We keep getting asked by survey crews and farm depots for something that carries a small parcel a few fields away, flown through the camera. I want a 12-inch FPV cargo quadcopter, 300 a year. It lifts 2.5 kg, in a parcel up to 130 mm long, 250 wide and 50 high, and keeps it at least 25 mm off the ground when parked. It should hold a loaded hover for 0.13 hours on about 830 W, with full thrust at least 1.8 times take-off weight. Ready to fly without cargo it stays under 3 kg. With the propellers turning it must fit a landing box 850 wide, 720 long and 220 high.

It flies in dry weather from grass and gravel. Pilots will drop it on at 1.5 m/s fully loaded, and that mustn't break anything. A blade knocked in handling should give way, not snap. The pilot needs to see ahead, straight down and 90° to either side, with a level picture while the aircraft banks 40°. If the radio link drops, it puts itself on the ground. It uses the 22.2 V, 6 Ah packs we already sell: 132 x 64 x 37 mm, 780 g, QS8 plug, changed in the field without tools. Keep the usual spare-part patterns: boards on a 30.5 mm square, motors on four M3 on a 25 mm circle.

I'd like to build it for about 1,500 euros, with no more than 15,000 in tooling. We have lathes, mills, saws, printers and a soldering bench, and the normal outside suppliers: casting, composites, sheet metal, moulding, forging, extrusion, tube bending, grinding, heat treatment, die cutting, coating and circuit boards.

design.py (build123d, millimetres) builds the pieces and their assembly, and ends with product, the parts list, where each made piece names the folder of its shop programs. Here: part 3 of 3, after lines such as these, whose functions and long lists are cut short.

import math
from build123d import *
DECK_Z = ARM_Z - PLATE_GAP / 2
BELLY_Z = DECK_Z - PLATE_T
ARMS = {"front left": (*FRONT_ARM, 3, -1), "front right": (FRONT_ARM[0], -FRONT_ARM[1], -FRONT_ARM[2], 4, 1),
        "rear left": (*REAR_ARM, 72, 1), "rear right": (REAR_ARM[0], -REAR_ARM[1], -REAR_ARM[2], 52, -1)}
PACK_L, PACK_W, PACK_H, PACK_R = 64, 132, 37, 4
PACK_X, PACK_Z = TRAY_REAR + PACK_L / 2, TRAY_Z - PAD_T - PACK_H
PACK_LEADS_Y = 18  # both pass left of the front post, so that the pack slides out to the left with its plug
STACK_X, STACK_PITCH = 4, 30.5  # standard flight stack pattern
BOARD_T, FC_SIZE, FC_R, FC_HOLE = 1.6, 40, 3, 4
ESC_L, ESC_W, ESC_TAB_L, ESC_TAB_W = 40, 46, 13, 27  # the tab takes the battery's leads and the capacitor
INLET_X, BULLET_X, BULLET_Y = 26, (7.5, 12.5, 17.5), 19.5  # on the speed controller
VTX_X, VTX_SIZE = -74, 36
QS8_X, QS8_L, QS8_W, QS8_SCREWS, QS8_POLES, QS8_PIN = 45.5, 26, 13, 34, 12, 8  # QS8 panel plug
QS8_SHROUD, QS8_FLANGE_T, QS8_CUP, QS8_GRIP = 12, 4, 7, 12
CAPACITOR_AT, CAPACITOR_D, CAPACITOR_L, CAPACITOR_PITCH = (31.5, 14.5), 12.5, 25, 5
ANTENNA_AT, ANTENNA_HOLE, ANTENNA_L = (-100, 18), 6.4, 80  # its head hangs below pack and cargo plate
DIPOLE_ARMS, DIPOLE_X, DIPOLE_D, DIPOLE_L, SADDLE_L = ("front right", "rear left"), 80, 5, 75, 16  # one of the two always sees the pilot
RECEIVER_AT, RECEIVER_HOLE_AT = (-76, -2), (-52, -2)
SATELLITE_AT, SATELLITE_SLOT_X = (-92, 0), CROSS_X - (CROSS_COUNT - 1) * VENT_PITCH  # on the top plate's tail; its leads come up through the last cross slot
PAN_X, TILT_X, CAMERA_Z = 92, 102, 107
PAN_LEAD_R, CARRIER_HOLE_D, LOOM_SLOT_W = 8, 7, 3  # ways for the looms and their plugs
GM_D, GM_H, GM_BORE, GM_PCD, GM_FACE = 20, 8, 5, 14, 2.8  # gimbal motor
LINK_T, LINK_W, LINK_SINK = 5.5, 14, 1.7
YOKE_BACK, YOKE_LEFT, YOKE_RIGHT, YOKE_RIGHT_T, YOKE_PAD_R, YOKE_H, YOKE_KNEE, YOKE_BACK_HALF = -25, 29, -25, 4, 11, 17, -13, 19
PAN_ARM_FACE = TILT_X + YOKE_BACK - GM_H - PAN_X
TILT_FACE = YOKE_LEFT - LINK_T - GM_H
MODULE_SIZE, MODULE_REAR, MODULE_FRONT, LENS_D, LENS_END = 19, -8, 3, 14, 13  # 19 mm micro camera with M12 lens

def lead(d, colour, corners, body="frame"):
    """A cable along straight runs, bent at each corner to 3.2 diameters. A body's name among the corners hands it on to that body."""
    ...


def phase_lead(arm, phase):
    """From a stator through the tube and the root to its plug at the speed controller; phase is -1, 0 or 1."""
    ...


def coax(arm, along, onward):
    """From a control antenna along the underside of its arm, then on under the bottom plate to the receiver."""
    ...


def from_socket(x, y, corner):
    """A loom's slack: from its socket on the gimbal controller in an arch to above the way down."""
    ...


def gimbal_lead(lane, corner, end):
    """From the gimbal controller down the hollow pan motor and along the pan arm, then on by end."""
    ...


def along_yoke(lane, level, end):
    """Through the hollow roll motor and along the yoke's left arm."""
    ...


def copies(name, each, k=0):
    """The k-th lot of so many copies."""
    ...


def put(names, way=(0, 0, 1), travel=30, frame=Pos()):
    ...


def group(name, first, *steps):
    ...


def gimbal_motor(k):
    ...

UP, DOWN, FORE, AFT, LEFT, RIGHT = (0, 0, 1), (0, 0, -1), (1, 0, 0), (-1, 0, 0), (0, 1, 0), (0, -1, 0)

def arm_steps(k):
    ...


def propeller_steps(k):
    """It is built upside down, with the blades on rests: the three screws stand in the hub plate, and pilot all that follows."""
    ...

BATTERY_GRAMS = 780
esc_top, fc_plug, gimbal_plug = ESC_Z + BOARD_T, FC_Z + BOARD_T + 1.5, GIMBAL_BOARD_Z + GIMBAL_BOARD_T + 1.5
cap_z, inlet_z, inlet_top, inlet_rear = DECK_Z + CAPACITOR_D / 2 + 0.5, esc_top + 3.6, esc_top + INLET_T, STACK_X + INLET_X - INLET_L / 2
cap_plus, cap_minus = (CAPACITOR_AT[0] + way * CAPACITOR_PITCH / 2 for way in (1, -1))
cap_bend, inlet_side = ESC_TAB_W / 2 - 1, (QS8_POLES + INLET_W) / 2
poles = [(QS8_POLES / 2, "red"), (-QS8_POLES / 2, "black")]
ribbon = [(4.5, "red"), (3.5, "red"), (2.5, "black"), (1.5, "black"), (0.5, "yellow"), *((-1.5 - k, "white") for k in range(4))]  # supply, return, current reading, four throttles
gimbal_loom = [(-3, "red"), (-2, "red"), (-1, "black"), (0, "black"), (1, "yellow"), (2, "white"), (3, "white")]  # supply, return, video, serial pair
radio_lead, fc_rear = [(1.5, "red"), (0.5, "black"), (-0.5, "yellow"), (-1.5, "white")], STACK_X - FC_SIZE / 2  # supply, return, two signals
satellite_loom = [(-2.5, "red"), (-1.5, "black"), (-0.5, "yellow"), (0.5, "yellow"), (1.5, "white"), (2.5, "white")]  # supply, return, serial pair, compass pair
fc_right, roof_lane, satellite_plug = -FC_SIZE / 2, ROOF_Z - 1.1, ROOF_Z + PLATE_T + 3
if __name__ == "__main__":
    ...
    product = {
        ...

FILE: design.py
        # 22.2 V, 37 A in a loaded hover, 140 A at full thrust and 176 A with all four motors at their peak: battery (180 A) with its 150 A slow fuse,
        # 8 AWG leads, QS8 plug (the isolator), speed controller. Socket and capacitor are soldered to the controller's tab on the bench;
        # the capacitor's minus lead runs in a sleeve behind the plus pad to its own.
        # Each rotor: its own 60 A channel and three 16 AWG PTFE leads; it is sensorless and brakes electrically. The leads' bullet plugs pass
        # tube, grommets and root one after another, and go in any order, since the controller sets the sense.
        # 22.2 V, 1.2 A, on a 2 A fuse and a surge suppressor: the ribbon feeds the flight controller, and carries the four throttle signals and the current reading.
        # Its JST SH contacts take one core and 1 A each, so supply and return have two each.
        # 12 V, 1.7 A, from the flight controller: video transmitter (0.7 A) and gimbal controller (1 A).
        # The gimbal controller drives the pan, roll and tilt motors, reads their encoders, and feeds the camera, whose video passes the
        # flight controller's on-screen display (volts, amperes, height, link, warnings). The motors beep as its buzzer.
        # 5 V, 0.6 A, from the flight controller: the receiver, the satellite receiver with its compass, and 3.3 V for processor, gyroscope,
        # barometer and display. A USB-C cable reaches the board from the right, between the plates, and a pin its boot button through the front centre slot.
        # A TVS array guards the USB socket's data lines. Each JST SH plug has its own number of ways: receiver 4 and satellite receiver 6 (5 V),
        # video transmitter 5, one of them empty, and gimbal 7 (12 V), ribbon 10.
        # The gimbal's four looms end in six-way JST SUR plugs, 3 x 1.4 in section, which pass the motors' bores and the grooves' bridges edgewise.
        # Looms and coaxial leads hold their supply, return and signals in one sleeve; their small plugs, and the tape that holds the
        # coaxial leads to arms and plate, are left off
        # Stop: the pilot's disarm switch reaches the flight controller through the receiver and stops all four channels. On a lost link the
        # aircraft flies home by its satellite receiver, sinks at 1 m/s by its barometer and disarms on the ground; without a fix it sinks where it is.
        "cables": [
            *[lead(6.5, colour, [(QS8_X, y, DECK_Z - QS8_SHROUD - QS8_GRIP), (QS8_X, y, PACK_Z + 3), (PACK_X + PACK_L / 2, PACK_LEADS_Y + y, PACK_Z + 3)]) for y, colour in poles],
            *[lead(6.5, colour, [(QS8_X - QS8_PIN / 2, y, inlet_z), (STACK_X + INLET_X - 3, y, inlet_z)]) for y, colour in poles],
            lead(0.8, "red", [(cap_plus, CAPACITOR_AT[1], cap_z), (cap_plus, cap_bend, cap_z), (cap_plus, inlet_side - 0.5, inlet_top)]),
            lead(0.8, "black", [(cap_minus, CAPACITOR_AT[1], cap_z), (cap_minus, cap_bend, cap_z), (inlet_rear - 1, inlet_side, cap_z), (inlet_rear - 1, -1, cap_z),
                                (inlet_rear + 0.5, -QS8_POLES / 2, inlet_top)]),
            *[phase_lead(arm, phase) for arm in range(4) for phase in (-1, 0, 1)],
            *[lead(0.9, colour, [(x, ESC_W / 2, esc_top + 1.5), (x, ESC_W / 2 + 4, esc_top + 1.5), (x, ESC_W / 2 + 4, fc_plug), (x, FC_SIZE / 2, fc_plug)]) for offset, colour in ribbon for x in [STACK_X + offset]],
            *[lead(0.9, colour, [(STACK_X + FC_SIZE / 2, y, fc_plug), (60, y, fc_plug), (68, y, gimbal_plug), (PAN_X - 15, y, gimbal_plug)])
              for y, colour in gimbal_loom],
            *[lead(0.9, colour, [(fc_rear, 4.5 + y, fc_plug), (-19, 4.5 + y, fc_plug), (-26, 2.2 + y, fc_plug), (-38, 2.2 + y, fc_plug), (-51, 2.2 + y, esc_top + 1.5),
                                 (VTX_X + 17, 2.2 + y, esc_top + 1.5)]) for y, colour in radio_lead],
            *[lead(0.9, colour, [(fc_rear, y - 4.5, fc_plug), (-19, y - 4.5, fc_plug), (-26, v, fc_plug), (RECEIVER_HOLE_AT[0], v, fc_plug),
                                 (RECEIVER_HOLE_AT[0], v, BELLY_Z - 3.5), (RECEIVER_AT[0] + 10.5, v, BELLY_Z - 3.5)]) for y, colour in radio_lead for v in [RECEIVER_AT[1] + y]],
            lead(1.2, "black", [(VTX_X - 15.5, 0, esc_top + 3), (VTX_X - 15.5, 0, esc_top + 8), (*ANTENNA_AT, esc_top + 8), (*ANTENNA_AT, BELLY_Z + 7)]),
            *[lead(0.8, colour, [(x, fc_right, fc_plug), (x, fc_right - 3.2, fc_plug), (x, fc_right - 3.2, roof_lane), (x, y, roof_lane), (SATELLITE_SLOT_X, y, roof_lane),
                                 (SATELLITE_SLOT_X, y, satellite_plug), (SATELLITE_AT[0] + 13.5, y, satellite_plug)]) for y, colour in satellite_loom for x in [STACK_X - 7 + y]],
            coax(DIPOLE_ARMS[0], -20, [(-24, -36.5), (-40, -21), (RECEIVER_AT[0] + 5, -21)]),
            coax(DIPOLE_ARMS[1], 22, [(RECEIVER_AT[0] + 5, 38), (RECEIVER_AT[0] + 5, 16)]),
            lead(1, "black", from_socket(PAN_X + PAN_LEAD_R, 0, 0)),
            gimbal_lead(-1.1, 1, lambda x: [(x, -1.1, CAMERA_Z + 4.5), (PAN_X + PAN_ARM_FACE, -1.1, CAMERA_Z + 4.5)]),
            gimbal_lead(1.1, 2, along_yoke(1.1, 0.6, [(TILT_X - 4.5, YOKE_LEFT - LINK_T)])),
            gimbal_lead(0, 3, along_yoke(0, -0.6, [(TILT_X, TILT_FACE + GM_H - 1), "camera", (TILT_X, TILT_FACE), (TILT_X, MODULE_SIZE / 2)])),
        ],
        "order": [
            {"put": ["Bottom plate-1"]}, put(copies("Tray nut", 4)), put("Plate grommet-1"),
            put(copies("Stack screw", 4) + copies("Transmitter screw", 4), DOWN), put(copies("Low spacer", 8)),
            put(["Speed controller-1", "Power socket-1", "Capacitor-1"]), put(copies("Clamp nut", 4)), put(copies("Socket screw", 2), DOWN), put("Video transmitter-1"),
            group("flight controller", "Flight controller-1", put(copies("Stack damper", 4), DOWN, 10)), put("@flight controller"), put(copies("Stack nut", 8)),
            put(["Receiver-1", "Video antenna-1"], DOWN), put("Antenna nut-1"),
            *[step for k in range(4) for step in arm_steps(k)], put(copies("Control antenna", 2), DOWN),
            group("lid", "Camera lid-1", put("Axle insert-1", RIGHT), put("Camera module-1", LEFT), put(copies("Module screw", 2), RIGHT)),
            group("camera", "Camera shell-1", put(gimbal_motor(3), LEFT), put(copies("Short gimbal screw", 4, 1), RIGHT, 40), put("Lens glass-1", FORE),
                  put("@lid", RIGHT), put(copies("Lid screw", 3), RIGHT)),
            group("pan arm", "Pan arm-1", put(gimbal_motor(1)), put(copies("Gimbal screw", 4), DOWN)),
            group("gimbal", "Yoke-1", put(["Tilt bearing outer ring-1", "Tilt bearing inner ring-1"], RIGHT, 10), put(gimbal_motor(2), AFT), put(copies("Gimbal screw", 4, 2), FORE),
                  put("@camera", FORE, 40), put(copies("Gimbal screw", 4, 3), LEFT), put("Tilt axle-1", RIGHT), put("@pan arm", AFT, 60), put(copies("Gimbal screw", 4, 1), AFT)),
            put("Nose box-1"), put(copies("Frame screw", 18)[-2:], DOWN), put(copies("Gimbal damper", 4)), put("Damper plate-1"),
            put("@gimbal", DOWN), put(copies("Short gimbal screw", 4)), put("Gimbal controller-1"), put(copies("Board screw", 3)),
            put("Top plate-1"), put(copies("Frame screw", 18, 1)), put("Satellite receiver-1"),
            group("tray", "Tray-1", put(copies("Cargo post", 3), DOWN), put(copies("Post screw", 3))),
            put(copies("Tray hanger", 2), DOWN), put("@tray", DOWN), put(copies("Tray screw", 4), DOWN), put(copies("Grip pad", 2), DOWN),
            put("Cargo plate-1", DOWN), put(copies("Post screw", 3, 1), DOWN), put("Grip pad-3", DOWN),
            *[step for k in range(4) for step in propeller_steps(k)],
            {"put": ["Battery-1"], "path": [[0, 0, -8.5], [0, 170, 0]]}, {"put": copies("Strap", 2), "in_place": "threaded"}, put("Battery plug-1", DOWN, 15),
            {"put": copies("Cargo strap", 2), "in_place": "threaded"}, {"put": ["Cross strap-1"], "in_place": "threaded"},
        ],
        "show": [
            {"move": {**{f"{name} rotor": 360 for name in ARMS}, "tilt": 20}, "seconds": 1.2},
            {"move": {**{f"{name} rotor": 1440 for name in ARMS}, "pan": 70, "tilt": -30}, "seconds": 1.2, "steady": True},
            {"move": {**{f"{name} rotor": 2880 for name in ARMS}, "pan": -70, "roll": 25}, "seconds": 1.4, "steady": True},
            {"move": {**{f"{name} rotor": 4320 for name in ARMS}, "pan": 0, "roll": -25, "tilt": -90}, "seconds": 1.4, "steady": True},
            {"move": {**{f"{name} rotor": 5400 for name in ARMS}, "roll": 0, "tilt": 0}, "seconds": 1.2, "steady": True},
        ],
        "spec": {"grams": 1790 + BATTERY_GRAMS, "volts": 22.2, "watts": 830, "run_hours": 0.13,
                 "loads": [{"on": "Cargo plate-1", "newtons": 330, "way": DOWN}]},  # the cargo in a touchdown at 1.5 m/s, eased by the straps' stretch
    }
